Site owners and research teams need a four-wheeled outdoor inspection robot that carries sensors and test equipment around industrial yards, paths and building sites. It saves people from walking the same rounds in all weathers, and lets researchers change the equipment between runs. It must pass gates, turn in narrow aisles and cross kerbs. When stopped it must stand safely on a slope, yet one person must be able to push it away with its main battery flat. The electronics must be reachable without tools.

About 50 are built a year. It is a middle-priced professional product: cost matters, but less than reliability. The maker is a small machine builder with its own assembly hall, and can call on the trade's usual suppliers for castings, mouldings, forgings, machining, sheet work, printing, gears, coatings and circuit boards.

| Need | Target or limit |
|---|---|
| Payload, besides its own sensors | 50 kg |
| Speed on level ground | at least 5 km/h |
| Running time | 5 h at 200 W average, 25.2 V supply |
| Slope with payload | 12° continuous, 20° for short ramps |
| Parking with payload, power off | 20° |
| Kerb | 100 mm |
| Clearance under body | at least 110 mm |
| Length, width, height | at most 1,350, 750 and 900 mm |
| Turning on the spot | within a 1.2 m circle |
| Mass without payload | at most 80 kg |
| Pushing with main battery flat | half an hour in all |
| Surroundings | rain, dust, up to 40 °C |
| Lidar, view all round | 90 mm across, four M3 on a 50 mm square |
| Depth camera, facing forward | 124 x 29 x 26 mm, two M4, 95 mm apart |
| Operator's screen, facing back | 379 x 243 x 8.5 mm, 0.8 kg |

## Design

**What the slope and the kerb ask**

The robot's pieces add up to 68 kg, so with payload I size for 118 kg. The cables, which I put at under 2 kg, add less than 2% to that. On 20° the pull is 118 x 9.81 x sin 20° = 396 N, and on 12° it is 241 N. On a steep slope the uphill wheel may carry almost nothing, so I count on three wheels. With 350 mm tyres that is 396 x 0.175 / 3 = 23 N m each on the ramp and 14 N m continuous.

**Turning inside 1.2 m**

Four fixed wheels at the corners are the simplest layout. Within the width limit and the turning circle, the wheelbase comes to about 590 mm and the track to 660. To skid round at a grip of 0.8, each wheel needs 0.8 x 1,158 x 0.29 / 0.33 / 4 x 0.175 = 36 N m. That is half as much again as the ramp asks, at every turn. Two driven wheels and two castors turn freely, but an undriven 350 mm wheel against a 100 mm kerb must be pushed with 2.1 times its own load.

So I set the wheels in a diamond and drive all four: one on each flank, one ahead and one behind. The end wheels steer by equal and opposite angles to 90°. At full left lock all four axles meet in the middle, and the robot spins without scrubbing.

**One drive, four times**

A hub motor that fits inside the wheel gives 4 N m, 9 at peak. Driving directly it fails even the 12° slope. I put a planetary stage beside it: a sun of 22 teeth, three planets of 44 on a fixed carrier, and a ring of 110 that turns with the drum, so 5 to 1. After losses that leaves 19 N m, 43 at peak, at 91 rpm, or 6 km/h. At peak each planet's teeth carry 43 / 0.055 / 3 = 260 N over an 8 mm face. The gears are hobbed or broached in 42CrMo4 and hardened.

A spring-applied 8 N m brake sits inside the stator, ahead of the gears. It holds 8 x 5 / 0.175 = 229 N at its tyre, so three hold 686 N against 396.

The drum is turned from 6061 and runs on a 6906 and a 6001 bearing. A lip seal and an O-ring close it. The axle is held from one side, by two flats and an M16 nut, so a wheel needs no fork. Its collar passes the main bearing, and the stator can be wired on the bench before it goes in. The price is a set screw, precoated with sealant, that must be renewed whenever the cap has been off.

At 200 wheels a year a casting tool is hard to repay. The rim is a turned barrel welded to a flat laser-cut disc. It fits either way round: dished outward on the flanks, inward at the ends.

**Keeping four wheels on the ground**

Four wheels on a rigid frame would rock. Each end wheel therefore hangs on an arm that swings 25° each way. With the axle 223.5 mm from the pivot, that gives 223.5 x sin 25° = 94 mm up or down. A coil spring would need a damper and sealed pivots as well. A bought rubber torsion unit is spring, damper and inner bearing in one. The front unit gives 45 N m at 15°. The rear gives 90, because the payload stands behind the side axle.

An acetal bush beside the leg shares the tilting load. A kerb at full speed presses it on a bridge only 4.2 mm wide between the cheek's bore and its notch. I estimate up to 490 MPa at the notch, so the cheek is 7075-T6, with little in reserve: it yields at about 500. Before release the cheek must become thicker or the bridge wider. Legs, cross bars and lugs are milled from 6061, with dowels taking the position at the joints.

**Steering without a motor on the arm**

A track rod cannot work through 180°, because it passes its dead centre. A gearmotor on each kingpin would weigh on each arm and stand out in the dirt. I put one gearmotor across the frame and lead four Bowden cables along the arms to a pulley on each kingpin, 1 to 1, so bumps do not steer the wheels.

At peak drive a tyre pulls 43 / 0.175 = 246 N, 41 mm from its kingpin: 10 N m a wheel, 20 for both, against the motor's 40. The rest can drag the tyres sideways over their 40 mm trail at a standstill, with up to 20 / 0.04 / 0.8 = 625 N of load on the two together. Friction in the housings' bends comes off that, and is still to be worked out. If one wheel jams, the 60 N m peak puts 60 / 0.038 = 1,580 N in a wire that breaks at 5 kN. Each kingpin runs in two 6004 bearings 62 mm apart, and a sensor beneath reads the true angle. With the power off, the gearbox's resistance alone would be no sure hold on the angle. So the gearmotor has a spring-applied brake of 0.3 N m on its rear end, freed with the wheels' brakes. Through 200 to 1 it holds 60 N m, where two braked tyres pull 2 x 229 x 0.041 = 19. A much stronger one could overload the wires.

**Body, lid and load**

The frame is a folded 4 mm tub in 5052 with 8 mm end plates and two bulkheads, all laser cut and welded. This needs no tooling. Side panels are bent sheet. The nose and tail have wheel arches, screw wells and hinge boxes, which would need a costly mould, so they are sintered in PA12. The lid cover has drafted walls and no undercuts, so it is vacuum formed in ASA.

The cover carries no payload. Four 16 mm posts pass through it from an aluminium tray to slotted 30 mm rails, to which equipment can be clamped. The heavy load belongs over the posts; the rail behind them carries only the screen. The lidar stands on top, on spacers of 139 mm. On spacers of 49 its window would start at 722 mm, above the screen's 701, yet beams more than 8° down to the rear would meet the screen. Now the window starts at 812 mm with its middle at 828. The screen's corners are 276 mm off, so beams clear them down to arctan (127 / 276) = 24.7°, and the lowest slopes 22.5°. Only the lidar's own plug hides a strip straight behind, from 14° down. An antenna on the lidar would hang its thin lead across the view, so it sits on a wing of the tower's top plate, below the beams. There the tower hides part of the sky, so its reception must be tried.

The lid opens by a quarter-turn latch, on two hinges and a gas strut. The payload must come off first. Opened loaded, the lid could fall on hands, and near the top the load tips past the hinges and drags it open. So it needs a ratchet stay, clear of the cables and sized for the 50 kg both ways, that lets go only once the lid's weight is off it.

**Power and stopping**

Two packs give 2 x 25.2 x 25 = 1,260 Wh, which is 6.3 h at 200 W. They lie ahead of and behind the steering drive, with drivers, fuses and control board on a rubber-mounted deck above. The stop button opens the contactor's coil circuit and the supply of brakes and gate drives. A separate button frees the brakes from a 63 Wh reserve battery. With the steering's, of 11 W too, they draw 5 x 11 = 55 W, which gives 63 / 55 = 1.1 h; I count on an hour.

Each end wheel's cable stands in a free loop between arm and mudguard, bending to no less than 60 mm radius, and unplugs at the hub.

**Assembly**

Side hubs go on the empty tub, bolted from inside. Then come steering drive, batteries, deck, strut, left panel and nose. The arms follow, each built round its kingpin, then lid, right panel and tail. The side wheels' rims, the end wheels, the mudguards and the payload rack come last. The wires are then tensioned and the sensors zeroed.

**Check against the brief**

- Payload 50 kg: drives and brakes are sized for it; tray and rubber units are to be tested. I estimate only 130 N left on the front tyre on level ground. The sensor tower takes the middle of the rails over the posts and leaves 82 mm at each end, round the posts' screws, the right one only 139 mm high under the antenna, so a bulky load needs its own frame, which has yet to be drawn.
- Speed: met, 6 km/h against 5.
- Running time: met, 6.3 h against 5, at 25.2 V.
- Slopes: met by the drives on the ramp, 23 N m of 43, before rolling drag. On 12° the 14 of 19 continuous hold only if the closed drum sheds the motor's heat at 40 °C, which must be worked out and tested; the laden body's steadiness on both is to be tested.
- Parking: met by the brakes, 686 N against 396; whether the steering brake keeps the end wheels' angle without power is to be tested.
- Kerb of 100 mm: to be tested, once the pivot cheeks are stronger. The arms are not coupled, so a side wheel can lift; whether the others then push the robot up must be worked out.
- Clearance: met, 124 mm against 110, under the lowest screw heads.
- Size: met, under 1,220 mm long at any steering angle, 662 wide and 870 high, against 1,350, 750 and 900.
- Turning circle: met, 1.02 m against 1.2.
- Mass: met on estimate, 68 kg and under 2 for the cables, against 80. There are no handles; it is lifted by the tub. That is a job for a jack; into a van it drives up a ramp.
- Pushing with a flat battery: met in time with the end wheels straight, about an hour against half; the force it takes is to be measured. If they stopped across the body, they must first be forced back against the gearbox, which is to be tested.
- Rain and dust: to be tested. The tower's electronics, a fan-cooled computer among them, and the screen stand in the open; they first need a hood or sealed types, which the model lacks.
- Heat: to be tested. Small brake diodes on the board would reach 132 °C of their 150 with the wheels' four brakes, in air of 45 °C, and with the steering's about 45 + 87 x 55 / 44 = 154 °C. So the board has diodes in D-PAK cases, each on 6 cm² of copper. Five brakes draw 55 / 24 = 2.3 A; at 0.6 V and 50 K/W I estimate 45 + 2.3 x 0.6 x 50 = 114 °C. The supply of brakes and gate drives is laid out for 3 A.
- Sensors and screen: all mounted on their given faces. The lidar's view all round is met down to 14°; from there down its own plug hides a strip straight behind, as above. That stays open: it needs a shorter, angled plug, or the buyer must be asked about the strip.
- Access without tools: partly missed. With the payload off, the latch opens the way to drivers, fuses and control board, but the lid's router, converter and reserve battery lie under a screwed cover. These three must go on plates that close openings in the tray from below, held by thumbscrews. The battery, which now reaches over the lid's gasket, must move inward for that, and the router with it, as the 69 mm between router and gasket don't take the battery's 70; the tray's stiffness is then to be tested.
- Cost: not costed; suppliers' quotes are still to be asked for.

The place and section of the lid's ratchet stay and the layout of these plates are still to be worked out, and the model that follows has neither. Both hold up its release, as do the stronger pivot cheeks and the rain protection of tower and screen.

design.py (build123d, millimetres) builds the pieces and their assembly, and ends with product, the parts list, where each made piece names the folder of its shop programs. Its other words: bodies: what moves as one, the first standing still; joins: how the copies of a body hold; joints: a tree, each at 0 in the pose drawn; stops: copies that meet at the end of a range; loops: pins that close a linkage; couples: gears, screws, belts and cables; rolls: how it runs on the floor; cables: drawn only; order: each copy with the way it comes from, and how far; show: about six seconds of the product at work; along: threaded on before the wire is fixed; carries: the load of its use; yearly: how many are made in a year; spec: the ratings, loads, sizes and flows of such a product; drives: what moves each axis; tools: tool points with their payload. Part 1 of 5:

FILE: design.py
"""Outdoor inspection robot: four geared hub motors in a diamond, two sprung and steered end wheels, a lidded body and a sensor payload."""

import math

from build123d import *


X, Y, Z = Vector(1, 0, 0), Vector(0, 1, 0), Vector(0, 0, 1)
CUT = Mode.SUBTRACT
BOTH = (1, -1)
PITCH = {3: 0.5, 4: 0.7, 5: 0.8, 6: 1, 8: 1.25, 10: 1.5}
CLEAR = {3: 3.4, 4: 4.5, 5: 5.5, 6: 6.6, 8: 9}
CLINCH = {4: (5.4, 7.9)}  # hole, body
FINE = 1.5  # pitch of the axle, kingpin, cap and panel threads
K5, N7 = 0.004, 0.005  # on the radius of a bearing's shaft seat, and off that of its housing
G6, P7 = 0.006, 0.012  # off the radius of the standing axle's seats, and of the turning aluminium ones, which stay tight up to 68 deg C
TIGHT = 0.02  # on the radius of a press fit
LEAD_IN = 0.5  # chamfer at a milled seat
SLIP = 0.02  # off the radius of a slip fit
DOWEL_SLIP = 6.05  # stock oversize reamer, for the piece that goes on over two pressed 6 mm dowels

# ---- Axes
TYRE_R, TYRE_W, RIM_R = 175, 50, 125
AXLE_Z = TYRE_R
TRACK = 570
PIVOT_X = 192.5
KINGPIN_X = 376
ARM_L = KINGPIN_X - PIVOT_X
ARM_SWING, PRELOAD = 25, 5  # each way, and the spring's twist on level ground
KINGPIN_GAP, TRAIL = 16, 40  # from the kingpin to the tyre's inner face and to the axle
STEER, LOCK = 85, 90
SPOKE_TURNS = (16, 18, 14, 15)  # in teeth of the ring gear: right, left, front, rear

# ---- Wheel: z runs outward along the axle from the disc's outer face, y is up
SLOTS, SLOT_R, TREAD_BARS, TREAD_DEPTH = 44, (133, 165), 48, 4
DISC_T, SPOKES, WINDOW_R, WINDOW_ANGLE = 4, 5, (82, 114), 21
HUB_BOLT_R, RIM_HOLE_R, RIM_HOLE_D = 76.5, 119.5, 4
RIM_W = TYRE_W - DISC_T
DRUM_R, PILOT_R, FLANGE_R, FLANGE_Z, SEAL_Z, SEAM_Z, CAP_Z, BOSS_Z = 67, 70.5, 82, -12, -24, 48, 63, 66
# The motor, brake and gears inside the drum
MODULE, SUN_TEETH, PLANET_TEETH, PLANETS, BACKLASH = 1, 22, 44, 3, 0.08
RING_TEETH = SUN_TEETH + 2 * PLANET_TEETH
ORBIT_R = MODULE * (SUN_TEETH + PLANET_TEETH) / 2
RING_R, RING_NECK_R, RING_Z, RING_PIN, RING_PIN_Z, SHIELD_T = 61.5, 59.2, (31.5, 34.5), (2.5, 8), 26.3, 1
SPLINE_R, CAP_THREAD_R, CAP_THREAD_Z, CAP_PILOT_Z, CAP_GAP, CAP_KEY, END_FLOAT = (9.85, 11), 64, (40.5, 45.3), 38.2, 0.2, 17, 0.1
CAP_SKIRT_R, CAP_LOCK, CAP_LOCK_Z, CAP_LOCK_ANGLE = RING_R - 0.05, (3, 5), 35.7, 225
BACK_Z, FLOOR_Z, MAIN_Z, STACK_Z, WEB_Z, HUB_TOP = -14, -10, (-18, -9), (1, 21), (-4, 3), 13.5
ROTOR_Z, GEAR_Z, CARRIER_Z, OUTER_Z = (17, 27, 29.5), (32.5, 40.5), (41.5, 47.5, 52), (52.5, 60.5)
ROTOR_HUB_R, ROTOR_RIM_R, ROTOR_RIM_Z = 14.5, 54, (23.2, 28)
STATOR_R, STATOR_TEETH, POLES, COIL_END, MAGNET_R, MAGNET_OVER = (36, 53), 18, 20, 5, (53.5, 56.5, 59.5), (4, 2)
MAGNET_ARC, STATOR_NOTCH, STATOR_PIN_TURN = 13, 2.3, -180 / STATOR_TEETH  # a magnet's width in degrees; the clocking notch's depth, and its turn from the keyway
NECK_R, DRUM_BORE_R, CAP_POCKET_R, CAP_POCKET_Z, SEAL = 28, 60.5, (18, 55), (53, 59.5), (30, 40, 5)
BRAKE_R, BRAKE_BOLT_R, BRAKE_TOP, BRAKE_DISC_R, BRAKE_DISC_T, BRAKE_DISC_Z, BRAKE_FLATS = (15.5, 33.5), 29.5, 26.5, 27, 1.6, (19.1, 22.1), 27
HALL_R, HALL_ANGLE, HALL_T, HALL_GAP, HALL_PLUG_R, HALL_BOLT_R, HALL_BOLT_ANGLE = (19, 59), 38, 1, 2, 32, 30.2, 25
HALL_Z, COIL_R = WEB_Z[0] - HALL_GAP - HALL_T, (40.5, 50)
PHASE_PLUG, PHASE_PLUG_R, PHASE_PLUG_Z, BRAKE_SOCKET = (12, 5), (19, 35), 0.2, (6, 19, 6)  # the socket: width, radius of its floor, top
HUB_KEYWAY, WINCH_KEYWAY, STATOR_KEY_L, WINCH_KEY_L = (6, 12.8), (5, 9.8), 16, 36  # DIN 6885: width, floor from the axis
HUB_FLANGE_R, HUB_BOSS_R, HUB_CUP_R, STATOR_PIN = 39.5, BRAKE_R[0] - 0.05, BRAKE_R[1] + 0.1, (2, 8)
AXLE_END, COLLAR_Z, FLATS, FLATS_SEAT, HEXAGON, SHANK_D, SHANK_L, THREAD_D, AXLE_BORE = -85, (-43, -25), 22, 6, 13, 17, 32, 16, 9
NUT_Z = COLLAR_Z[0] - SHANK_L
WHEEL_CABLE, ENTRY_D, SHEATH_Z, WIRE_HOLE_D, WIRE_HOLE_Z, BORE_END, WHEEL_PLUG = 8, 10, -30.5, 8, 0.5, 6, (14, 44)
SUN_Z = (ROTOR_Z[1] + 0.5, GEAR_Z[0] - 0.5, GEAR_Z[1] + 0.3)
GEAR_W = GEAR_Z[1] - GEAR_Z[0]

# Turned outlines, with z rising: (radius, z) or (radius, z, chamfer). Grooves: (floor radius, from z, to z)
RIM_OUT = [(RIM_R, 0, 0.3), (RIM_R, RIM_W, 1)]
RIM_IN = [(116, 0, 0.5), (116, 2), (121.5, 10), (121.5, RIM_W, 0.5)]
DRUM_OUT = [(NECK_R, SEAL_Z, 2), (NECK_R, BACK_Z), (DRUM_R - 3, BACK_Z), (DRUM_R, FLANGE_Z), (FLANGE_R, FLANGE_Z, 0.5), (FLANGE_R, -DISC_T, 0.5), (PILOT_R, -DISC_T), (PILOT_R, 3, 1),
            (DRUM_R, 3), (DRUM_R, SEAM_Z, 1)]
DRUM_IN = [(SEAL[1] / 2, SEAL_Z, 0.5), (SEAL[1] / 2, SEAL_Z + SEAL[2]), (19, SEAL_Z + SEAL[2]), (19, MAIN_Z[0]), (23.5 - P7, MAIN_Z[0]), (23.5 - P7, FLOOR_Z, 0.5),
           (DRUM_BORE_R, FLOOR_Z), (DRUM_BORE_R, RING_Z[0] - SHIELD_T), (RING_R, RING_Z[0] - SHIELD_T), (RING_R, CAP_PILOT_Z, 0.3), (CAP_THREAD_R, CAP_PILOT_Z),
           (CAP_THREAD_R, CAP_THREAD_Z[1]), (CAP_THREAD_R + 0.2, CAP_THREAD_Z[1]), (CAP_THREAD_R + 0.2, SEAM_Z, 0.5)]
DRUM_RELIEF = (CAP_THREAD_R + 0.3, CAP_PILOT_Z, CAP_THREAD_Z[0])
# The cap's skirt is piloted in the bore that centres the ring gear, and clamps ring and grease shield on the drum's shoulder
CAP_OUT = [(CAP_SKIRT_R, RING_Z[1], 0.3), (CAP_SKIRT_R, CAP_THREAD_Z[0]), (CAP_THREAD_R, CAP_THREAD_Z[0], 0.9), (CAP_THREAD_R, SEAM_Z + CAP_GAP), (DRUM_R, SEAM_Z + CAP_GAP, 1),
           (DRUM_R, 50.5), (60, CAP_Z, 0.6), (14.5, CAP_Z), (14.5, BOSS_Z, 0.5)]
CAP_IN = [(RING_NECK_R + 0.2, RING_Z[1], 0.3), (RING_NECK_R + 0.2, CARRIER_Z[0]), (58, CARRIER_Z[0]), (58, CAP_POCKET_Z[0]), (14 - P7, CAP_POCKET_Z[0], 0.5),
          (14 - P7, OUTER_Z[1] + END_FLOAT), (12, OUTER_Z[1] + END_FLOAT), (12, OUTER_Z[1] + 0.6), (CAP_KEY / 2, OUTER_Z[1] + 0.6), (CAP_KEY / 2, BOSS_Z)]
CAP_GROOVE = (CAP_THREAD_R - 1.4, CAP_THREAD_Z[1], SEAM_Z + CAP_GAP)
AXLE_RELIEF, CLIP_GROOVE = (6.9, NUT_Z + 2, NUT_Z + 5), (9.5, HUB_TOP, HUB_TOP + 1.3)  # DIN 471 groove
# The axle's collar passes the main bearing and the seal, so that it goes into the drum with its stator wired
AXLE_OUT = [(THREAD_D / 2, AXLE_END, 1), (THREAD_D / 2, AXLE_RELIEF[2]), (SHANK_D / 2 - SLIP, AXLE_RELIEF[2]), (SHANK_D / 2 - SLIP, COLLAR_Z[0]),
            (14, COLLAR_Z[0], 0.5), (14, COLLAR_Z[1]), (15 - G6, SEAL_Z), (15 - G6, MAIN_Z[1]), (17, MAIN_Z[1], 0.3), (17, WEB_Z[0], 1), (10 - G6, WEB_Z[0]),
            (10 - G6, ROTOR_Z[0] - 0.5, 0.3), (8.6, ROTOR_Z[0] - 0.5), (8.6, ROTOR_Z[0]), (7.5 - G6, ROTOR_Z[0]),
            (7.5 - G6, OUTER_Z[0], 1), (6 - G6, OUTER_Z[0]), (6 - G6, OUTER_Z[1], 0.5)]
HUB_OUT = [(HUB_FLANGE_R, WEB_Z[0], 0.5), (HUB_FLANGE_R, STACK_Z[0]), (STATOR_R[0] + TIGHT * 2, STACK_Z[0]), (STATOR_R[0] + TIGHT * 2, STACK_Z[1], 0.5)]
HUB_IN = [(10.01, WEB_Z[0], 0.4), (10.01, HUB_TOP), (HUB_CUP_R, HUB_TOP), (HUB_CUP_R, STACK_Z[1], 0.5)]
ROTOR_OUT = [(ROTOR_HUB_R, ROTOR_Z[0], 1.2), (ROTOR_HUB_R, ROTOR_RIM_Z[0]), (MAGNET_R[1] + TIGHT * 2, ROTOR_RIM_Z[0], 0.4), (MAGNET_R[1] + TIGHT * 2, ROTOR_RIM_Z[1]),
             (MAGNET_R[2], ROTOR_RIM_Z[1]), (MAGNET_R[2], ROTOR_Z[2], 0.3), (ROTOR_HUB_R, ROTOR_Z[2]), (ROTOR_HUB_R, SUN_Z[1], 0.3)]
ROTOR_IN = [(12 - N7, ROTOR_Z[0], 0.3), (12 - N7, ROTOR_Z[1]), (SPLINE_R[0], ROTOR_Z[1]), (SPLINE_R[0], SUN_Z[1])]
SUN_TIP, PLANET_TIP = MODULE * (SUN_TEETH / 2 + 1), MODULE * (PLANET_TEETH / 2 + 1)
SUN_OUT = [(SPLINE_R[1] + TIGHT, SUN_Z[0], 0.3), (SPLINE_R[1] + TIGHT, SUN_Z[1]), (SUN_TIP, SUN_Z[1]), (SUN_TIP, SUN_Z[2])]
SUN_IN = [(7.75, SUN_Z[0]), (7.75, SUN_Z[2])]
PLANET_OUT = [(PLANET_TIP, 0), (PLANET_TIP, GEAR_W)]
PLANET_IN = [(9, 0), (9, 1), (11 - N7, 1), (11 - N7, GEAR_W, 0.4)]
RING_OUT = [(RING_R - SLIP, RING_Z[0], 0.3), (RING_R - SLIP, RING_Z[1], 0.3), (RING_NECK_R, RING_Z[1], 0.4), (RING_NECK_R, GEAR_Z[1], 0.4)]
RING_TIP = MODULE * (RING_TEETH / 2 - 0.8)
RING_IN = [(RING_TIP, RING_Z[0]), (RING_TIP, GEAR_Z[1])]
PIN_OUT = [(4 + K5, GEAR_Z[0] + 1, 0.4), (4 + K5, GEAR_Z[1]), (5.5, GEAR_Z[1]), (5.5, CARRIER_Z[0]), (4.03, CARRIER_Z[0]), (4.03, CARRIER_Z[1], 0.4)]

# ---- Mudguards: z runs outward from the tyre's inner face
GUARD_R, GUARD_T, GUARD_Z, GUARD_ARC, GUARD_TURNS = 183, 3, (-13, 51), 126, (5, -5, -12, 12)
GUARD_CORNER, GUARD_SLOT, GUARD_SLOT_ANGLE, GUARD_SLOT_Z = 6, (10, 4), 30, -7.5
WEB_T, WEB_FACE, WEB_TOP, WEB_FOOT, WEB_BOLT_X, WEB_CABLE_Y = 5, -10, 75, 22, 12.5, 112
SIDE_FOOT, END_FOOT = (NECK_R + 2, -46), (64, -36)  # height of the seat, z of its screws
SIDE_GUARD_Z = BACK_Z - 2 - WEB_FACE  # in the wheel
WEB_HOLE, WEB_SLANT, WEB_LIP = 22, 45, 1.5  # of the wheel cable's grommet

# ---- Arms: x from the pivot or the kingpin, z from the axle's height
SPRING, SPRING_Y, CORE, CORE_Y, CORE_BOLT_R = 45, (98, 198), 27, (96, 221), 11
CLAMP_X, CLAMP_H, CLAMP_Y, CLAMP_BOLT_Y, CLAMP_BOLT_Z, CLAMP_SINK = 32, 76, (100, 198), (108, 182), 30.5, 6.5
CLAMP_MARKS, CLAMP_MARK_DEPTH = ((-8, -32, 13, 4), (9, -32, 7, 4), (20, 32, 12, 6)), 1.5  # x, z, length and height of the recesses in the jaws
# The plain bearing between clamp and leg
CHEEK_T, CHEEK_BORE, CHEEK_BACK, CHEEK_BOLT_X, CHEEK_DOWEL_X, CHEEK_DOWEL, PIVOT_BUSH_T, PIVOT_PLAY = 4, 42, -31, (-10, 20), 5, (6, 12), 4.8, 0.2
LEG_Y, LEG_H, LEG_END, LEG_HOLLOW, STOP_SLOT, BAR_SEAT = (203, 231), 64, 18, 8, 9, 207
LEG_MID, HOLLOW_X, HOLLOW_L = sum(LEG_Y) / 2, 83, 60
# Stop, cross bar, kingpin, knuckle and pulley lie behind the wheel
STOP_R, STOP_W, STOP_PLAY, STOP_ARC, GROOVE_W, GROOVE_R, LANE = 28.5, 6, 3, 14, 24, 58, 7.7
BAR_T, BAR_H, BAR_Y, BAR_BOLT_Z = 20, 50, (66, BAR_SEAT + TRAIL), 15
BAR_TOE, BAR_FOOT_T, BAR_FILLET, BAR_BOLT_X, BAR_DOWEL_X = -60, 22, 20, (0, -48), (-8, -36)
LUG_R, LUG_T, LUG_W, LUG_L, LUG_BOLT_Y, LUG_DOWEL_Y = 26, 15, BAR_T, 133, (76, 124), (88, 112)
LUG_SEAT = (42 - 2 * N7, 12)  # 6004 bearing
ANCHOR_Y, ANCHOR_TOP, WIRE_Z, WIRE_CROSS_Y, LEAD_HOLE, LEAD_BUSH_L = (84, 100), 84, {1: 46.5, -1: 58.5}, 93, WHEEL_PLUG[0] + 0.5, 16
LOOP_Y, LOOP_Z, LOOP_T, LOOP_W, LOOP_BOLT, LOOP_CREST = 165, 65, 3, 24, (5, 78), (34, 96, 168)  # the wheel cable's free loop and its bracket
WIRE_D, HOUSING_D, FERRULE_D, NIPPLE_D, NIPPLE_HOLE, NIPPLE_DEPTH, WRAP = 3, 7, 10, 8, 8.2, 6.2, LOCK + 45
WIRE_R, PULLEY_R, PULLEY_Z, PULLEY_HEXAGON = 38, 42, (37, 41, 55.5, END_FOOT[0]), 17
HEXAGON_PLAY = 0.06  # off the kingpin's flats; the nut then clamps the pulley
WIRE_LEAD = math.degrees(math.acos(WIRE_R / WIRE_CROSS_Y))  # from the post to where a wire meets the pulley
LOCK_PIN, LOCK_PIN_R, LOCK_SLOT_W, LOCK_SLOT_TOP = (8, 20), 29, 8.5, 47
SHROUD_R, SHROUD_H, SHROUD_FOOT, SHROUD_L, SHROUD_BOLT_Y = (PULLEY_R + 0.8, PULLEY_R + 3), 30, 4, 70, (52, 64)
SHROUD_WINDOW, WIRE_EXIT = 9, math.degrees(math.acos(2 * WIRE_R / sum(SHROUD_R)))  # from where a wire leaves the pulley to where it passes the wall
READER_T, READER_Y, READER_BOLTS, MAGNET = 8, (-20, 36), [(s * 8, 30) for s in BOTH], (8, 16, 2.5)
KINGPIN_RELIEF, PULLEY_GROOVES = (6.9, 53.5, 56), [(WIRE_R - WIRE_D / 2, z - 1.7, z + 1.7) for z in WIRE_Z.values()]
KINGPIN_D, KINGPIN_NECK, KINGPIN_TOP, KNUCKLE_R, KNUCKLE_H, CROSS_PIN = 24, PULLEY_Z[0] - 0.3, 63.7, 19, 44, (6, 36)
KNUCKLE_Y = [-KINGPIN_GAP - TYRE_W - z for z in (COLLAR_Z[0] + FLATS_SEAT, COLLAR_Z[0], NUT_Z)]  # outer face, seats of the axle's collar and nut
KINGPIN_OUT = [(MAGNET[0] / 2 - SLIP, -PULLEY_Z[0] - MAGNET[2], 0.3), (MAGNET[0] / 2 - SLIP, -PULLEY_Z[0]), (10 + K5, -PULLEY_Z[0], 0.8), (10 + K5, -BAR_H / 2),
               (KINGPIN_D / 2 - SLIP, -BAR_H / 2, 0.4), (KINGPIN_D / 2 - SLIP, BAR_H / 2, 0.4), (10 + K5, BAR_H / 2), (10 + K5, KINGPIN_NECK),
               (9.6, KINGPIN_NECK), (9.6, KINGPIN_RELIEF[1], 1.1), (THREAD_D / 2, KINGPIN_RELIEF[1]), (THREAD_D / 2, KINGPIN_TOP, 1)]
PULLEY_OUT = [(13, PULLEY_Z[0], 0.3), (13, PULLEY_Z[1]), (PULLEY_R, PULLEY_Z[1], 0.5), (PULLEY_R, PULLEY_Z[3], 0.5)]
PULLEY_IN = [(PULLEY_HEXAGON / 2, PULLEY_Z[0], 0.4), (PULLEY_HEXAGON / 2, PULLEY_Z[2]), (17, PULLEY_Z[2]), (17, PULLEY_Z[3], 0.5)]

# ---- Frame
BELLY_Z, FRAME_TOP, FRAME_X, FRAME_Y, FRAME_T, END_T = 128, 245, 162, 174, 4, 8
END_X, TUB_FLOOR = FRAME_X + END_T, BELLY_Z + FRAME_T
DRAINS, DRAIN_D = ((22, 151), (5, 139)), 6.5
PLATE_MARK, BELLY_SCREW = (24, 141), (154, 32)
# The frame's inside and what it carries
BULKHEAD_X, LEDGE_X, LEDGE_BOLT_X, LEDGE_GAP_Y = 60, 36, 44, (74, 128)
END_WINDOW_TOP = 326
BRACKET_BOLTS = [(x * 30, y * 22) for x in BOTH for y in BOTH]
BRACKET_DOWELS, BRACKET_DOWEL, DOWEL_HOLE = [(s * 30, 0) for s in BOTH], (6, 14), 6.1
BATTERY, BATTERY_X, STRAP_T, STRAP_W, STRAP_H, STRAP_BOLT_Y = (84, 256, 105), 102, 2, 30, 109, 146
MOTOR_PLATE_Y, MOTOR_PLATE_W, MOTOR_PLATE_TOP, MOTOR_BOLT_R, MOTOR_FOOT_X = (63, 75), 68, PULLEY_R + 2, 26, 17
MOTOR_PLATE_T, MOTOR_PILOT, MOTOR_Z = MOTOR_PLATE_Y[1] - MOTOR_PLATE_Y[0], 40, TUB_FLOOR + PULLEY_R + 5
# Along the gearmotor's shaft, from its face. The wires' grooves: by wheel (front, rear) and by the side of the drum
WINCH_Z, WINCH_KEY_Z, MOTOR_SHAFT_L, WINCH_WIRES = (16, 59, 60, 67), 35, 54, {(0, 1): 23, (1, -1): 33, (1, 1): 43, (0, -1): 53}
WINCH_HOLLOW_R, WINCH_HOLLOW_Z = (14, 31), 52
WINCH_OUT = [(PULLEY_R, WINCH_Z[0], 0.5), (PULLEY_R, WINCH_Z[1], 0.5), (14, WINCH_Z[1]), (14, WINCH_Z[2]), (12.5 + K5, WINCH_Z[2]), (12.5 + K5, WINCH_Z[3], 0.5)]
WINCH_IN = [(7.5, WINCH_Z[0], 0.5), (7.5, WINCH_Z[3], 0.5)]
BEARING_PLATE_W, BEARING_PLATE_T, WINCH_SEAT = 50, 10, (37 - 2 * N7, 7)  # 6805 bearing
WINCH_GROOVES = [(WIRE_R - WIRE_D / 2, z - 1.7, z + 1.7) for z in WINCH_WIRES.values()]
BRIDGE_T, BRIDGE_Y, BRIDGE_Z = 8, (MOTOR_PLATE_Y[0], MOTOR_PLATE_Y[0] + WINCH_Z[2] + BEARING_PLATE_T), MOTOR_Z + MOTOR_PLATE_TOP
ADJUSTER_D, ADJUSTER_Z = 10, (-14, 8, 18)  # thread's end, seat of the housing, top
KEEP_Z, KEEP_RIB_X, KEEP_BOLT_X, KEEP_BOLT_Z, KEEP_SLOT = (17, 59), (23, 32.5), 28.5, (24, 43), WIRE_D + 1  # the drum's two shrouds
MOUNT_H, MOUNT_Y, DECK_X, DECK_Y, DECK_T, DECK_NOTCH = 15, (-140, 60), 144, (-152, 80), 2, (58, -124)
DECK_Z = FRAME_TOP + MOUNT_H + DECK_T
DRIVER, STEER_DRIVER, COMPUTER, CONTACTOR, FUSE_BOX, DIODE = (108, 84, 28), (60, 48, 20), (84, 100, 40), (52, 50, 41), (60, 120, 40), (56, 34, 20)
DECK_UNITS = {"Wheel driver-1": (88, -70, DRIVER), "Wheel driver-2": (-88, -70, DRIVER), "Navigation computer-1": (-92, 28, COMPUTER), "Contactor-1": (0, -126, CONTACTOR),
              "Fuse box-1": (0, -37, FUSE_BOX), "Steering driver-1": (0, 54, STEER_DRIVER), "Charge diode-1": (-100, -133, DIODE)}
SOCKETS = {"Wheel driver": 6, "Navigation computer": 4, "Contactor": 1, "Fuse box": 6, "Converter": 2, "Steering driver": 8, "Router": 3, "Charge diode": 4, "Reserve battery": 2}
SOCKET, MOTOR_SOCKET, SOCKET_ROWS = (5, 4), (6.5, 8.5), {"Fuse box": (22, 37, 52), "Contactor": (15,)}  # half sizes, for 15 and for 30 A; y of those beside studs
STUD_D, STUD_L, STUD_BOSS, FUSE_PITCH, FUSE_T, LINK_W, LINK_T = 6, 13, (20, 8), 30, 1, 14, 2
# M6 studs of the 100 A path. Driver: plus, minus. Contactor: in, out. Fuse box: in, out, and the earth bar's two
STUDS = {"Wheel driver": [(0, -30), (0, 14)], "Contactor": [(FUSE_PITCH / 2, 14), (0, -14)], "Fuse box": [(-FUSE_PITCH / 2, -47), (FUSE_PITCH / 2, -47), (0, -19), (0, 3)]}
PALM_W, PALM_T, PALM_NECK, BARREL_X, TERMINAL_CABLES = 13, 2, 6, (11, 26), {"Feed": 7, "Power": 6, "Small": 4}  # ring terminals for 16, 10 and 2.5 mm2
# The crowns that keep the terminals from swinging on to their neighbours, and each one's first slot by its stud
CROWN_R, CROWN_H, CROWN_SLOTS, FUSE_W = 8, 6, 6, 12
CROWNS = {"Wheel driver": {0: 30, 1: 0}, "Contactor": {1: 30}, "Fuse box": {0: 0, 2: 0, 3: 30}, "Main switch": {0: 30, 1: 30}}
BOARD, BOARD_AT, BOARD_LIFT = (86, 104, 1.6), (99, 28), 8
BOARD_BOLTS = [(x * (BOARD[0] / 2 - 5), y * (BOARD[1] / 2 - 5)) for x in BOTH for y in BOTH]
BOARD_PLUGS = {"supply": (-36, -30), "contactor": (-36, -5), "bus": (-36, 25), "stop": (36, -30), "front lamps": (36, 8), "rear lamps": (36, 25), "brakes": (36, -11),
               "charge": (-36, 10), "release": (-36, -17.5)}

# ---- Skin
SKIN_Y, SKIN_T, CORNER_R, JOINT_X = 177, 3, 18, 147
SHELL_TOP, NOSE_TOP_X, CHIN, SHELL_LOW, PANEL_LOW = 355, 188, (208, 215), 198, 222
CHIN_FOOT = 182
NOSE_LEAN = math.atan2(CHIN[0] - NOSE_TOP_X, SHELL_TOP - CHIN[1])
ARCH_Y, ARCH_R, ARCH_LEAN = -72, 250, 32
BADGE_Z, BADGE, BADGE_T, LAMP_Y, PANEL_D = 294, (232, 38, 50), 2, 143, 22
SWITCH_Y, CHARGE_Y = 72, 32  # left of the room that the rear wheel sweeps
SWITCH_D, SWITCH_Z, SWITCH_NECK, SWITCH_STUD_X, SPINDLE, BADGE_POCKET = 45, (-31, -BADGE_T - SKIN_T), 7, 12, 8, (180, 36)
BADGE_BOLTS = [(x * 103, y * 13.5) for x in BOTH for y in BOTH]
SHELL_BOLT_Y = 168
SHELL_BOLTS = [(s * SHELL_BOLT_Y, z) for s in BOTH for z in (229, 344)] + [(-SHELL_BOLT_Y, 205)]
SKIRT_BOLT_Z, PANEL_BOLT_X, PANEL_BOLT_Z, PANEL_LIP = (163, 179), (-100, -65, 65, 100), 234, 155
EXIT_X, EXIT_Z, EXIT_D, EXIT_SLANT, COWL_W, COWL_BOLTS, COWL_NOTCH = 110, 289, 32, 45, 56, ((93, 262), (139, 295)), (204, 228)
COWL_BOSS = 14  # long enough to keep the screw's point from the cables
# Place and diameter of each cable in an arm's grommet
EXIT_BORES = {"near": (0, LANE, HOUSING_D), "wheel": (0, 0, WHEEL_CABLE), "far": (0, -LANE, HOUSING_D), "sensor": (-9, 0, 3)}
COWL = [(85, 220), (204, 220, 3), (204, 243, 22), (132, 312, 25), (85, 312, 12)]

# ---- Lid
LID_Z, LID_LOW, LID_TOP, LID_T, LID_DRAFT, LID_NOSE_LEAN, LID_TAIL_X, LID_STEP_X = 358, 405, 462, 2.7, 3, 10, -190, (36, 66)
LID_BOLT_Z, LID_BOLT_X, LID_BOLT_Y = 372, [-162 + 76 * k for k in range(5)], (-146, -84, 0, 84, 146)
HINGE_X, HINGE_Z, HINGE_Y, HINGE_W, HINGE_BOLT_Y, HINGE_BOLT_Z = 192, 356.5, 115, 32, 8, 346
# The hinge's block and leaf, and the latch's keeper
HINGE_FACE, HINGE_BLOCK_Z, BLOCK_BOLT_Z, LEAF_X, LEAF_W, LEAF_Z, LEAF_BOLT_Y, NECK_W = 185, (331, 351.8), 337, (164, 178), 44, 352.3, 14, 18
KEEPER_T, KEEPER_W, KEEPER_X, KEEPER_Z, KEEPER_BOLT_Y, KEEPER_BOLT_Z = 4, 44, -143, (END_WINDOW_TOP, 346), 14, 333
BUTTON_X, LATCH_X = 110, -132
# The tray, the stay and the units under the cover
TRAY_T, TRAY_H, GASKET_T = 3, 24, 4.5
LID_CABLE, DECK_CABLE, RELEASE_Y = (128, -60), (-150, -60), 126
LID_UNITS = {"Router-1": (98, 46, (74, 84, 25)), "Converter-1": (110, -108, (60, 40, 22)), "Reserve battery-1": (105, RELEASE_Y, (78, 70, 47))}  # its cells lie over a 9 mm base
TRAY_BORES, COVER_BORES = [(4.5, -2, 4), (3.5, 3.5, 3), (-2, 4.5, 5), (-0.5, -5, 4), (-5, -1, 4)], [(0, -3.3, 5), (0, 3.3, 5)]
STAY_Y, STAY_EYE, STAY_FOOT_X, STAY_LID_X, STAY_BLOCK, STAY_BOLT_Y = -142, 13, 153, 67, (16, 34, 21), (18.5, 29)
STAY_L, STAY_STROKE, STAY_TUBE_L, LID_OPEN = 315, 100, 195, 59

# ---- Payload
RAIL, RAIL_Z, RAIL_X, RAIL_L, LONG_RAIL_Y, SLOT_LIP = 30, 461, (9, -128, -338), 340, 72, 2.1
SLOT_EDGE_R = 0.5  # at the mouth of the rails' slots
LONG_RAIL_L = RAIL_X[1] - RAIL_X[2] - RAIL
POST_D, POST_Y, HOOP, HOOP_X, HOOP_R, RAIL_WASHER = 16, 147, (25, 5), (-178, 47), 18, (6.4, 17, 3)
HOOP_HOLE_D, HOOP_HOLE_X, HOOP_HOLE_Z = 4, -82, 434
POST_L = RAIL_Z - HOOP[1] - LID_Z - TRAY_T
POST_OUT, POST_THREAD = [(POST_D / 2, 0, 0.5), (POST_D / 2, POST_L, 0.5)], (6, 17)
TIER_T, TIER_X, TIER_Y, TIER_Z, TIE_Y, BASE_NOSE = 4, (-140, 19), 88, (RAIL_Z + RAIL, 552, 591, 630, 773), 78, 82  # the last lifts the lidar's beams over the screen
ANTENNA_AT, ANTENNA_WING = (-60, -117), 60  # on a wing of the tower's top plate, below the lidar's beams
SPACERS = {"long": (16, TIER_Z[1] - TIER_Z[0] - TIER_T), "short": (14, TIER_Z[2] - TIER_Z[1] - TIER_T), "top": (11, TIER_Z[4] - TIER_Z[3] - TIER_T)}
LIDAR_X, LIDAR_PLATE, LIDAR_Z, LIDAR_FINS = -68, (110, 110, 14), (25, 58, 83), 30
TIES = [(x, s * TIE_Y) for x in RAIL_X[:2] for s in BOTH]
MIDDLE_TIES = [(x, s * TIE_Y) for x in (-106, -5) for s in BOTH]
TOP_TIES = [(LIDAR_X + x * 45, y * 47) for x in BOTH for y in BOTH]
LIDAR_BOLTS = [(x * 25, y * 25) for x in BOTH for y in BOTH]
NET_SWITCH, RECEIVER, INTERFACE, IMU, VISION = (104, 156, 38), (110, 164, 31), (76, 124, 25), (46, 84, 33), (38, 104, 103)
UNIT_X, VISION_X, UNIT_BOLT_Y = -56, 41, 12
CAMERA, CAMERA_X, CAMERA_Z, CAMERA_BOLT_Y, CAMERA_FOOT, CAMERA_BRACKET_T = (124, 29, 26), 11, 661, 47.5, (-4, 20), 2
CAMERA_PLUG, CAMERA_PLUG_AT, CAMERA_WINDOW, PEN_HOLE = (36, 11, 7), (16, 13), (80, 16), (180, 18)
SCREEN, SCREEN_X, SCREEN_LEAN, STAND_T, STAND_W, STAND_TOE, STAND_REACH, STAND_BOLT_Y = (379, 243, 8.5), -394, 57, 1.5, 372, -264, 130, (-150, 0, 150)


# ---- Places
def at(point, way=Z):
    """A place whose z points along way: out of the work, for a hole or a screw."""
    return Plane(origin=point, z_dir=way).location


def upright(point, way):
    """A place whose z points along way and whose y points upward."""
    return Plane(origin=point, x_dir=Z.cross(way), z_dir=way).location


def ring(radius, count, z, first=0):
    return [Rot(0, 0, first + 360 * k / count) * Pos(radius, 0, z) for k in range(count)]


def level(points, z, way=Z):
    return [at((x, y, z), way) for x, y in points]


def each(frames, places):
    return [frame * place for frame in frames for place in places]


def polar(radius, angle):
    return radius * math.cos(math.radians(angle)), radius * math.sin(math.radians(angle))


def nose(z, end=1):
    """The shell's sloping face at height z."""
    return upright((end * (NOSE_TOP_X + (SHELL_TOP - z) * math.tan(NOSE_LEAN)), 0, z), Vector(end * math.cos(NOSE_LEAN), 0, math.sin(NOSE_LEAN)))


def lid_wall(way, foot, lean, z):
    """The lid's wall that faces that way, at height z."""
    out, rise = polar(1, lean)
    return upright(way * (foot - (z - LID_Z) * rise / out) + Z * z, way * out + Z * rise)


def unit_bolts(x, y):
    return [(x, y + s * UNIT_BOLT_Y) for s in BOTH]


FLIP = Rot(180, 0, 0)
SIDE_Y, END_REACH = (TRACK - TYRE_W) / 2 + DISC_T, KINGPIN_GAP + TYRE_W
AXLES = [-Y, Y] + [Vector(end * math.sin(math.radians(STEER)), -math.cos(math.radians(STEER)), 0) for end in BOTH]
PIVOTS = [Pos(end * PIVOT_X, 0, AXLE_Z) for end in BOTH]
KINGPINS = [Pos(end * KINGPIN_X, -TRAIL, AXLE_Z) for end in BOTH]  # at full left lock all four axles meet in the middle
CLAMPS = [PIVOTS[0], PIVOTS[1] * Rot(0, 180, 0)]
STEERED = [pin * Rot(0, 0, end * STEER) for pin, end in zip(KINGPINS, BOTH)]
BARS = [KINGPINS[0], KINGPINS[1] * Rot(0, 180, 0)]
KNUCKLES = [STEERED[0], STEERED[1] * Rot(0, 180, 0)]
CORES = [place * Rot(0, -end * PRELOAD, 0) for place, end in zip(PIVOTS, BOTH)]
WHEELS = [upright(way * SIDE_Y + Z * AXLE_Z, way) for way in AXLES[:2]] + [upright((place * Pos(TRAIL, -END_REACH)).position, way) for place, way in zip(KNUCKLES, AXLES[2:])]
DRUMS = [wheel * Rot(0, 0, 360 * turn / RING_TEETH) for wheel, turn in zip(WHEELS, SPOKE_TURNS)]
RIMS = DRUMS[:2] + each(DRUMS[2:], [Pos(0, 0, -DISC_T) * FLIP])  # the end wheels are dished toward their kingpins
GUARDS = each(WHEELS[:2], [Pos(0, 0, SIDE_GUARD_Z)]) + each(WHEELS[2:], [Pos(0, 0, -TYRE_W)])
END_FEET = [place * Pos(-end * TRAIL, 0, 0) for place, end in zip(GUARDS[2:], BOTH)]
LEAD_BUSHES = each(KINGPINS, [Pos(0, LOOP_Y, LOOP_Z + LOOP_T / 2)]) + each(WHEELS[:2], [Pos(0, 0, FRAME_Y - FRAME_T - SIDE_Y)])
LOOP_BOLTS = [at((s * LOOP_BOLT[0], ANCHOR_Y[1] + LOOP_T, LOOP_BOLT[1]), Y) for s in BOTH]
BAR_BOLTS = [at((x, BAR_Y[1], s * BAR_BOLT_Z), Y) for x in BAR_BOLT_X for s in BOTH]
BAR_DOWELS = [at((x, BAR_Y[1], 0), Y) for x in BAR_DOWEL_X]
CHEEK_BOLTS = [at((x, CLAMP_Y[1] + CHEEK_T, s * CLAMP_BOLT_Z), Y) for x in CHEEK_BOLT_X for s in BOTH]
CHEEK_DOWELS = [at((CHEEK_DOWEL_X, CLAMP_Y[1] + CHEEK_T, s * CLAMP_BOLT_Z), Y) for s in BOTH]
CAP_LOCK_PLACE = Rot(0, 0, CAP_LOCK_ANGLE) * at((CAP_SKIRT_R + CAP_LOCK[1], 0, CAP_LOCK_Z), X)
PLANET_PLACES = [place * Rot(0, 0, 360 * k / PLANETS * SUN_TEETH / PLANET_TEETH + 180 / PLANET_TEETH) for k, place in enumerate(ring(ORBIT_R, PLANETS, GEAR_Z[0]))]
BRAKE_BOLTS, RING_PINS = ring(BRAKE_BOLT_R, 3, BRAKE_TOP, 90), ring(RING_R, 4, RING_PIN_Z)
HALL_BOLTS = [polar(HALL_BOLT_R, s * HALL_BOLT_ANGLE - 90) for s in BOTH]
STATOR_KEY = Plane(origin=(0, 6.5, (WEB_Z[0] + HUB_TOP) / 2), x_dir=Z, z_dir=Y).location
STATOR_PIN_PLACE = Rot(0, 0, STATOR_PIN_TURN) * Pos(0, STATOR_R[0] + 1.2, WEB_Z[0])
CABLE_ENTRY = at((0, 0, SHEATH_Z), Y)
WINCH_KEY = Plane(origin=(0, 4.5, WINCH_KEY_Z), x_dir=Z, z_dir=Y).location
GEARMOTOR = upright((0, MOTOR_PLATE_Y[0], MOTOR_Z), Y)
WINCH = GEARMOTOR * Rot(0, 0, STEER)
KEEPS = [GEARMOTOR, GEARMOTOR * Pos(0, 0, sum(KEEP_Z)) * Rot(0, 180, 0)]
KEEP_BOLTS = [at((KEEP_BOLT_X, MOTOR_PLATE_TOP + BRIDGE_T, z), Y) for z in KEEP_BOLT_Z]
MOTOR_BOLTS = ring(MOTOR_BOLT_R, 4, MOTOR_PLATE_T, 45)
MOTOR_FEET = [(s * MOTOR_FOOT_X, y) for y in (sum(MOTOR_PLATE_Y) / 2, BRIDGE_Y[1] - BEARING_PLATE_T / 2) for s in BOTH]
SHROUD_BOLTS = [(0, y) for y in SHROUD_BOLT_Y]
# The wires cross in the lug's post, one above the other, and each seat points along its wire
FERRULES = {s: upright((0, WIRE_CROSS_Y, z), Vector(*polar(1, 90 + s * (90 - WIRE_LEAD)))) for s, z in WIRE_Z.items()}
PULLEY_NIPPLES = [Rot(0, 0, 90 - s * (WIRE_LEAD + WRAP)) * at((PULLEY_R, 0, z), X) for s, z in WIRE_Z.items()]
WINCH_NIPPLES = [Rot(0, 0, 90 + side * (90 + WRAP)) * at((PULLEY_R, 0, z), X) for (_, side), z in WINCH_WIRES.items()]
STRAP_BOLTS = [(x * BATTERY_X, y * STRAP_BOLT_Y) for x in BOTH for y in BOTH]
BELLY_SCREWS = [at((end * BELLY_SCREW[0], BELLY_SCREW[1], BELLY_Z), -Z) for end in BOTH]
MOUNTS = [(s * LEDGE_BOLT_X, y) for s in BOTH for y in MOUNT_Y]
ADJUSTERS = {(k, side): (side * WIRE_R, MOTOR_PLATE_Y[0] + z) for (k, side), z in WINCH_WIRES.items()}
CLAMP_BOLTS = [at((CLAMP_X, y, s * CLAMP_BOLT_Z), X) for y in CLAMP_BOLT_Y for s in BOTH]
CONTROL_BOARD = Pos(*BOARD_AT, DECK_Z + BOARD_LIFT)
BADGES = [nose(BADGE_Z, end) for end in BOTH]
LAMPS = each(BADGES, [Pos(s * LAMP_Y, 0, 0) for s in BOTH])
SERVICE = [Pos(0, y, 0) * BADGES[1] for y in (SWITCH_Y, CHARGE_Y)]
UNITS = {copy: (Pos(x, y, z), size) for units, z in ((DECK_UNITS, DECK_Z), (LID_UNITS, LID_Z + TRAY_T)) for copy, (x, y, size) in units.items()}
DECK_BOLTS, TRAY_BOLTS = ([p for x, y, _ in units.values() for p in unit_bolts(x, y)] for units in (DECK_UNITS, LID_UNITS))
SWITCH_STUDS = [Pos(-s * SWITCH_STUD_X, 0, SWITCH_Z[0] - STUD_BOSS[1]) * Rot(0, 180, 0) for s in BOTH]
SEATS = {copy: each([place], level(STUDS.get(copy[:-2], ()), size[2] + STUD_BOSS[1])) for copy, (place, size) in UNITS.items()} | {"Main switch-1": each(SERVICE[:1], SWITCH_STUDS)}
# Each stud's seat, the thickness of the fuse or link on it, and its terminals from the lowest up, with the way they point
STACKS = {"pack": (SEATS["Main switch-1"][0], 0, [("Power", 30), ("Power", 90), ("Small", 270)]),
          "load": (SEATS["Main switch-1"][1], 0, [("Feed", 150)]),
          "fuse in": (SEATS["Fuse box-1"][0], FUSE_T, [("Feed", 180)]),
          "fuse out": (SEATS["Fuse box-1"][1], FUSE_T + LINK_T, []),
          "drive earth": (SEATS["Fuse box-1"][2], 0, [("Power", 0), ("Power", 180)]),
          "pack earth": (SEATS["Fuse box-1"][3], 0, [("Power", 30), ("Power", 150)]),
          "contactor in": (SEATS["Contactor-1"][0], LINK_T, []),
          "contactor out": (SEATS["Contactor-1"][1], 0, [("Power", 30), ("Power", 150), ("Small", 210)]),
          "plus 1": (SEATS["Wheel driver-1"][0], 0, [("Power", 210)]),
          "minus 1": (SEATS["Wheel driver-1"][1], 0, [("Power", 180)]),
          "plus 2": (SEATS["Wheel driver-2"][0], 0, [("Power", -30)]),
          "minus 2": (SEATS["Wheel driver-2"][1], 0, [("Power", 0)])}
TERMINALS = {(stud, n): (kind, seat * Pos(0, 0, under + n * PALM_T) * Rot(0, 0, turn)) for stud, (seat, under, stack) in STACKS.items() for n, (kind, turn) in enumerate(stack)}
STUD_NUTS = [seat * Pos(0, 0, under + len(stack) * PALM_T) for seat, under, stack in STACKS.values()]
LINK_PITCH = STACKS["fuse out"][0].position.Y - STACKS["contactor in"][0].position.Y
HINGES = [Pos(0, s * HINGE_Y, 0) for s in BOTH]
HINGE_FRONT_BOLTS = [at((HINGE_FACE + 3.5, s * HINGE_BOLT_Y, HINGE_BOLT_Z), X) for s in BOTH]
HINGE_BACK_BOLTS = [at((FRAME_X, s * HINGE_BOLT_Y, BLOCK_BOLT_Z), -X) for s in BOTH]
HINGE_TOP_BOLTS = [Pos(sum(LEAF_X) / 2, s * LEAF_BOLT_Y, LID_Z + TRAY_T) for s in BOTH]
KEEPER_BOLTS = [at((-END_X, s * KEEPER_BOLT_Y, KEEPER_BOLT_Z), -X) for s in BOTH]
LID_BOLTS = ([Pos(x, 0, 0) * lid_wall(Y * s, SKIN_Y, LID_DRAFT, LID_BOLT_Z) for s in BOTH for x in LID_BOLT_X]
             + [Pos(0, y, 0) * lid_wall(X, NOSE_TOP_X, LID_NOSE_LEAN, LID_BOLT_Z) for y in LID_BOLT_Y])
LID_PADS = [(x * (FRAME_X + 2), y * (FRAME_Y - 12)) for x in BOTH for y in BOTH]  # the shut lid bears on the shells, over the frame's corner posts
POSTS = [(x, s * POST_Y) for x in RAIL_X[:2] for s in BOTH]
STAY_BLOCKS = [Pos(STAY_FOOT_X, STAY_Y + 5.5, TUB_FLOOR), Pos(STAY_LID_X, STAY_Y + 5.5, LID_Z) * Rot(0, 180, 0)]
STAY_BOLTS = [place * Pos(0, y, -wall) * FLIP for place, wall in zip(STAY_BLOCKS, (FRAME_T, TRAY_T)) for y in STAY_BOLT_Y]
STAY_FOOT, STAY_HEAD = Vector(STAY_FOOT_X, STAY_Y, TUB_FLOOR + STAY_EYE), Vector(STAY_LID_X, STAY_Y, LID_Z - STAY_EYE)
STAY_WAY, STAY_SHUT = (STAY_HEAD - STAY_FOOT).normalized(), (STAY_HEAD - STAY_FOOT).length
STAY = Plane(origin=STAY_FOOT, x_dir=Y, z_dir=STAY_WAY).location
CAMERA_PLACE = upright((CAMERA_X, 0, CAMERA_Z), X)
CAMERA_PORT = Plane(origin=(CAMERA_PLUG_AT[0], CAMERA[1] / 2, CAMERA_PLUG_AT[1]), x_dir=X, z_dir=Y).location
LIDAR = Pos(LIDAR_X, 0, TIER_Z[4] + LIDAR_PLATE[2])
SCREEN_PLACE = upright((SCREEN_X, 0, TIER_Z[0] + STAND_T), Vector(-math.sin(math.radians(SCREEN_LEAN)), 0, math.cos(math.radians(SCREEN_LEAN))))
STAND_BOLTS = [(RAIL_X[2], y) for y in STAND_BOLT_Y]


# ---- Features
def chamfered(points):
    """The corners of a closed outline, each chamfer as its two ends."""
    out = []
    for k, p in enumerate(points):
        if len(p) == 2:
            out.append(p)
            continue
        for q in (points[k - 1], points[(k + 1) % len(points)]):
            share = p[2] / math.dist(p[:2], q[:2])
            out.append((p[0] + (q[0] - p[0]) * share, p[1] + (q[1] - p[1]) * share))
    return out


def outline(points):
    """A face through (x, y) or (x, y, corner radius)."""
    clockwise = sum(a[0] * b[1] - b[0] * a[1] for a, b in zip(points, points[1:] + points[:1])) < 0
    with BuildSketch() as sketch:
        Polygon(*[p[:2] for p in points[::-1 if clockwise else 1]], align=None)
        for x, y, radius in (p for p in points if len(p) == 3):
            fillet(sketch.vertices().sort_by_distance((x, y, 0))[0], radius)
    return sketch.sketch


def oblong(length, width, radius=0):
    with BuildSketch() as sketch:
        if radius == width / 2:
            SlotOverall(length, width)
        elif radius:
            RectangleRounded(length, width, radius)
        else:
            Rectangle(length, width)
    return sketch.sketch


def sector(radii, half_angle, corner=0):
    """A part of a ring, about +x."""
    with BuildSketch() as sketch:
        Circle(radii[1])
        Circle(radii[0], mode=CUT)
        Polygon((0, 0), *[polar(3 * radii[1], s * half_angle) for s in (-1, 0, 1)], align=None, mode=Mode.INTERSECT)
        if corner:
            fillet(sketch.vertices(), corner)
    return sketch.sketch


def folded(points, thickness, radius):
    """The edge view of bent sheet: points are the sharp corners of one face, and the metal lies to their left."""
    ways = [(Vector(*b) - Vector(*a)).normalized() for a, b in zip(points, points[1:])]
    near, far = [], []
    for p, a, b in zip(points, ways[:1] + ways, ways + ways[-1:]):
        q = Vector(*p) + Z.cross(a + b) * (thickness / (1 + a.dot(b)))
        turn = a.cross(b).Z
        near.append((*p, radius + thickness * (turn > 0)) if abs(turn) > 1e-6 else p)
        far.append((q.X, q.Y, radius + thickness * (turn < 0)) if abs(turn) > 1e-6 else (q.X, q.Y))
    return outline(near + far[::-1])


def teeth(count, root, tip, backlash):
    """An involute gear's outline, 20 degrees, with a tooth on +x."""
    pitch = MODULE * count / 2
    base = pitch * math.cos(math.radians(20))
    roll = lambda r: math.tan(math.acos(min(base / r, 1))) - math.acos(min(base / r, 1))
    half = lambda r: math.degrees((math.pi * MODULE / 2 - backlash) / (2 * pitch) + roll(pitch) - roll(r))
    start = max(base, root)
    radii = [root] * (root < base) + [start + (tip - start) * k / 3 for k in range(4)]
    return outline([polar(r, 360 * k / count - s * half(r)) for k in range(count) for s in BOTH for r in radii[::s]])


def prism(sketch, span, axis="z", mode=Mode.ADD):
    """Extrudes a sketch over a span of that axis; along x it is drawn in (y, z), along y in (x, z)."""
    plane, way = {"x": (Plane.YZ, X), "y": (Plane.XZ, Y), "z": (Plane.XY, Z)}[axis]
    extrude(Pos(way * min(span)) * (plane * sketch), amount=abs(span[1] - span[0]), dir=way, mode=mode)


def pad(sketch, places, height, mode=Mode.ADD):
    """Extrudes a sketch from each place, along its z."""
    extrude([face for place in places for face in (place * sketch).faces()], amount=height, mode=mode)


def pocket(sketch, places, depth):
    pad(sketch, places, -depth, CUT)

def block(xs, ys, zs, mode=Mode.ADD, radius=0):
    prism(Pos(sum(xs) / 2, sum(ys) / 2) * oblong(abs(xs[1] - xs[0]), abs(ys[1] - ys[0]), radius), zs, mode=mode)


def span(width, middle=0):
    return middle - width / 2, middle + width / 2


def turned(outside, inside=None, places=(Location(),), mode=Mode.ADD):
    inside = inside or [(0, outside[0][1]), (0, outside[-1][1])]
    solid = revolve(Plane.XZ * outline(chamfered(outside + inside[::-1])), Axis.Z, mode=Mode.PRIVATE)
    add([place * solid for place in places], mode=mode)


def tube(radii, zs, places=(Location(),), mode=Mode.ADD):
    turned([(radii[1], z) for z in zs], [(radii[0], z) for z in zs], places, mode)


def groove(sizes, mouth):
    tube(sorted((sizes[0], mouth)), sizes[1:], mode=CUT)


def drill(d, places, depth, above=0):
    tube((0, d / 2), (-depth, above), places, CUT)


def tap(d, places, depth):
    """A blind thread, and the tap drill's run-on under it."""
    drill(d, places, depth)
    drill(round(d - PITCH[d], 1), places, depth + 2 * PITCH[d])


def blind(d, places, depth):
    """A blind hole, with the drill's point under it."""
    turned([(0.1, -depth - 0.3 * (d - 0.2)), (d / 2 - 0.1, -depth), (d / 2, -depth), (d / 2, 0)], places=places, mode=CUT)


def countersink(d, places, depth):
    """For an ISO 10642 head."""
    turned([(CLEAR[d] / 2, -depth), (CLEAR[d] / 2, CLEAR[d] / 2 - 1.12 * d), (1.12 * d, 0)], places=places, mode=CUT)


def hexagon(flats):
    return outline([polar(flats / math.sqrt(3), 60 * k) for k in range(6)])


# ---- Standard parts
HEADS = {"ISO4762": {3: (5.5, 3, 2.5), 4: (7, 4, 3), 5: (8.5, 5, 4), 6: (10, 6, 5), 8: (13, 8, 6)},
         "ISO7380": {3: (5.7, 1.65, 2), 4: (7.6, 2.2, 2.5), 5: (9.5, 2.75, 3), 6: (10.5, 3.3, 4), 8: (14, 4.4, 5)},
         "ISO10642": {3: (6.72, 0, 2), 4: (8.96, 0, 2.5)}, "TAPPING": {2.9: (5.5, 2.4, 2)}}  # across, high, key
BEARINGS = {"6906": (30, 35.2, 47, 9), "6004": (20, 27, 42, 12), "6001": (12, 17.1, 28, 8), "6802": (15, 17.9, 24, 5), "608": (8, 12.5, 22, 7),
            "6805": (25, 28.8, 37, 7)}  # bore, inner ring, outside, width
BEARING_USES = {"Main": "6906", "Cap": "6001", "Rotor": "6802", "Planet": "608", "Kingpin": "6004", "Drum": "6805"}  # sealed; those in the hubs have C3 clearance


def make_screw(name):
    standard, size = name.split()
    d, length = map(float, size.lstrip("M").split("x"))
    across, high, key = HEADS[standard][d]
    head = {"ISO4762": [(d / 2, 0), (across / 2, 0), (across / 2, high, d / 12)], "ISO10642": [(d / 2, (d - across) / 2), (across / 2, 0)]}
    dome = [(d / 2, 0), (across / 2, 0), (across / 2, 0.2 * high), (0.4 * across, 0.65 * high), (0.24 * across, high)]
    with BuildPart() as screw:
        turned([(d / 2, -length, d / 10)] + head.get(standard, dome))
        pocket(hexagon(key), [Pos(0, 0, high)], 0.4 * d)
    return screw.part


def make_nut(d, flats, height, collar=0):
    with BuildPart() as nut:
        prism(hexagon(flats), (0, height))
        turned([(flats * 0.58, 0, flats * 0.06), (flats * 0.58, height, flats * 0.06)], mode=Mode.INTERSECT)
        if collar:
            turned([(flats * 0.47, height), (flats * 0.47, collar, 0.8)])
        drill(d, [Pos(0, 0, 0)], 0, max(height, collar))
    return nut.part


def make_flange_nut():
    with BuildPart() as nut:
        add(make_nut(STUD_D, 10, 6))
        turned([(7.1, 0), (7.1, 1.1), (4.8, 2.2)], [(STUD_D / 2, 0), (STUD_D / 2, 2.2)])
    return nut.part


def make_set_screw(d, length):
    with BuildPart() as screw:
        turned([(d / 2, -length, 0.6), (d / 2, 0, 0.3)])
        pocket(hexagon(d / 2), [Pos(0, 0, 0)], 2)
    return screw.part


def make_terminal(d):
    """A ring terminal for a cable of that diameter; barrel and shrink sleeve are one."""
    barrel = at((0, 0, d / 2 + 1.2), X)
    with BuildPart() as terminal:
        tube((0, PALM_W / 2), (0, PALM_T))
        block((0, BARREL_X[0] + 1), span(PALM_NECK), (0, PALM_T))
        tube((0, d / 2 + 1), BARREL_X, [barrel])
        tube((0, d / 2 + 0.05), (BARREL_X[0] + 3, BARREL_X[1]), [barrel], CUT)
        drill(STUD_D + 0.4, [Pos(0, 0, PALM_T)], PALM_T)
    return terminal.part


def make_ring(bore, outside, height, edge=0.1, lead_in=()):
    with BuildPart() as part:
        turned([(outside / 2, z, edge) for z in (0, height)], [(bore / 2, z, *lead_in) for z in (0, height)])
    return part.part


def make_bearing(name):
    bore, middle, outside, width = BEARINGS[name]
    return make_ring(bore, middle, width, lead_in=[0.3]), make_ring(middle + 0.2, outside, width, 0.3)


def make_key(width, length):
    with BuildPart() as key:
        prism(oblong(length, width, width / 2), (0, width))
    return key.part


def make_circlip():
    with BuildPart() as clip:
        tube((0, 11.6), (0, 1.2), [Pos(0, 0.5, 0)])
        block(span(11), (-13.3, -8), (0, 1.2), radius=1.5)
        drill(2 * CLIP_GROOVE[0], [Pos(0, 0, 1.2)], 1.2)
        block(span(3.3), (-14, 0), (0, 1.2), CUT)
        drill(2, [Pos(s * 3.6, -11.1, 1.2) for s in BOTH], 1.2)
    return clip.part


def make_lip_seal():
    lip, case_r, width = SEAL[0] / 2, SEAL[1] / 2, SEAL[2]
    with BuildPart() as seal:
        turned([(case_r, 0), (case_r, width, 0.4), (case_r - 1.5, width), (case_r - 1.5, 1.5), (lip + 2.2, 1.5), (lip + 2.2, 4.5)],
               [(lip, 0), (lip, 0.6), (lip + 0.8, 1.5), (lip, 3.3), (lip, 3.7), (lip + 0.7, 4.5)])
    return seal.part


def make_o_ring():
    with BuildPart() as seal:
        Torus(CAP_GROOVE[0] + 0.9, 1)
    return seal.part


def make_grommet(hole, bores, squeeze=0.7, slant=0, wall=3, lip=2.5):
    with BuildPart() as grommet:
        turned([(hole / 2 + lip, -wall - 2, 0.8), (hole / 2 + lip, 2, 0.8)])
        groove((hole / 2 + squeeze, -wall, 0), hole)
        for x, y, d in bores:
            drill(d, [Pos(x, y, 0) * Rot(0, -slant, 0)], 15, 10)
    return grommet.part
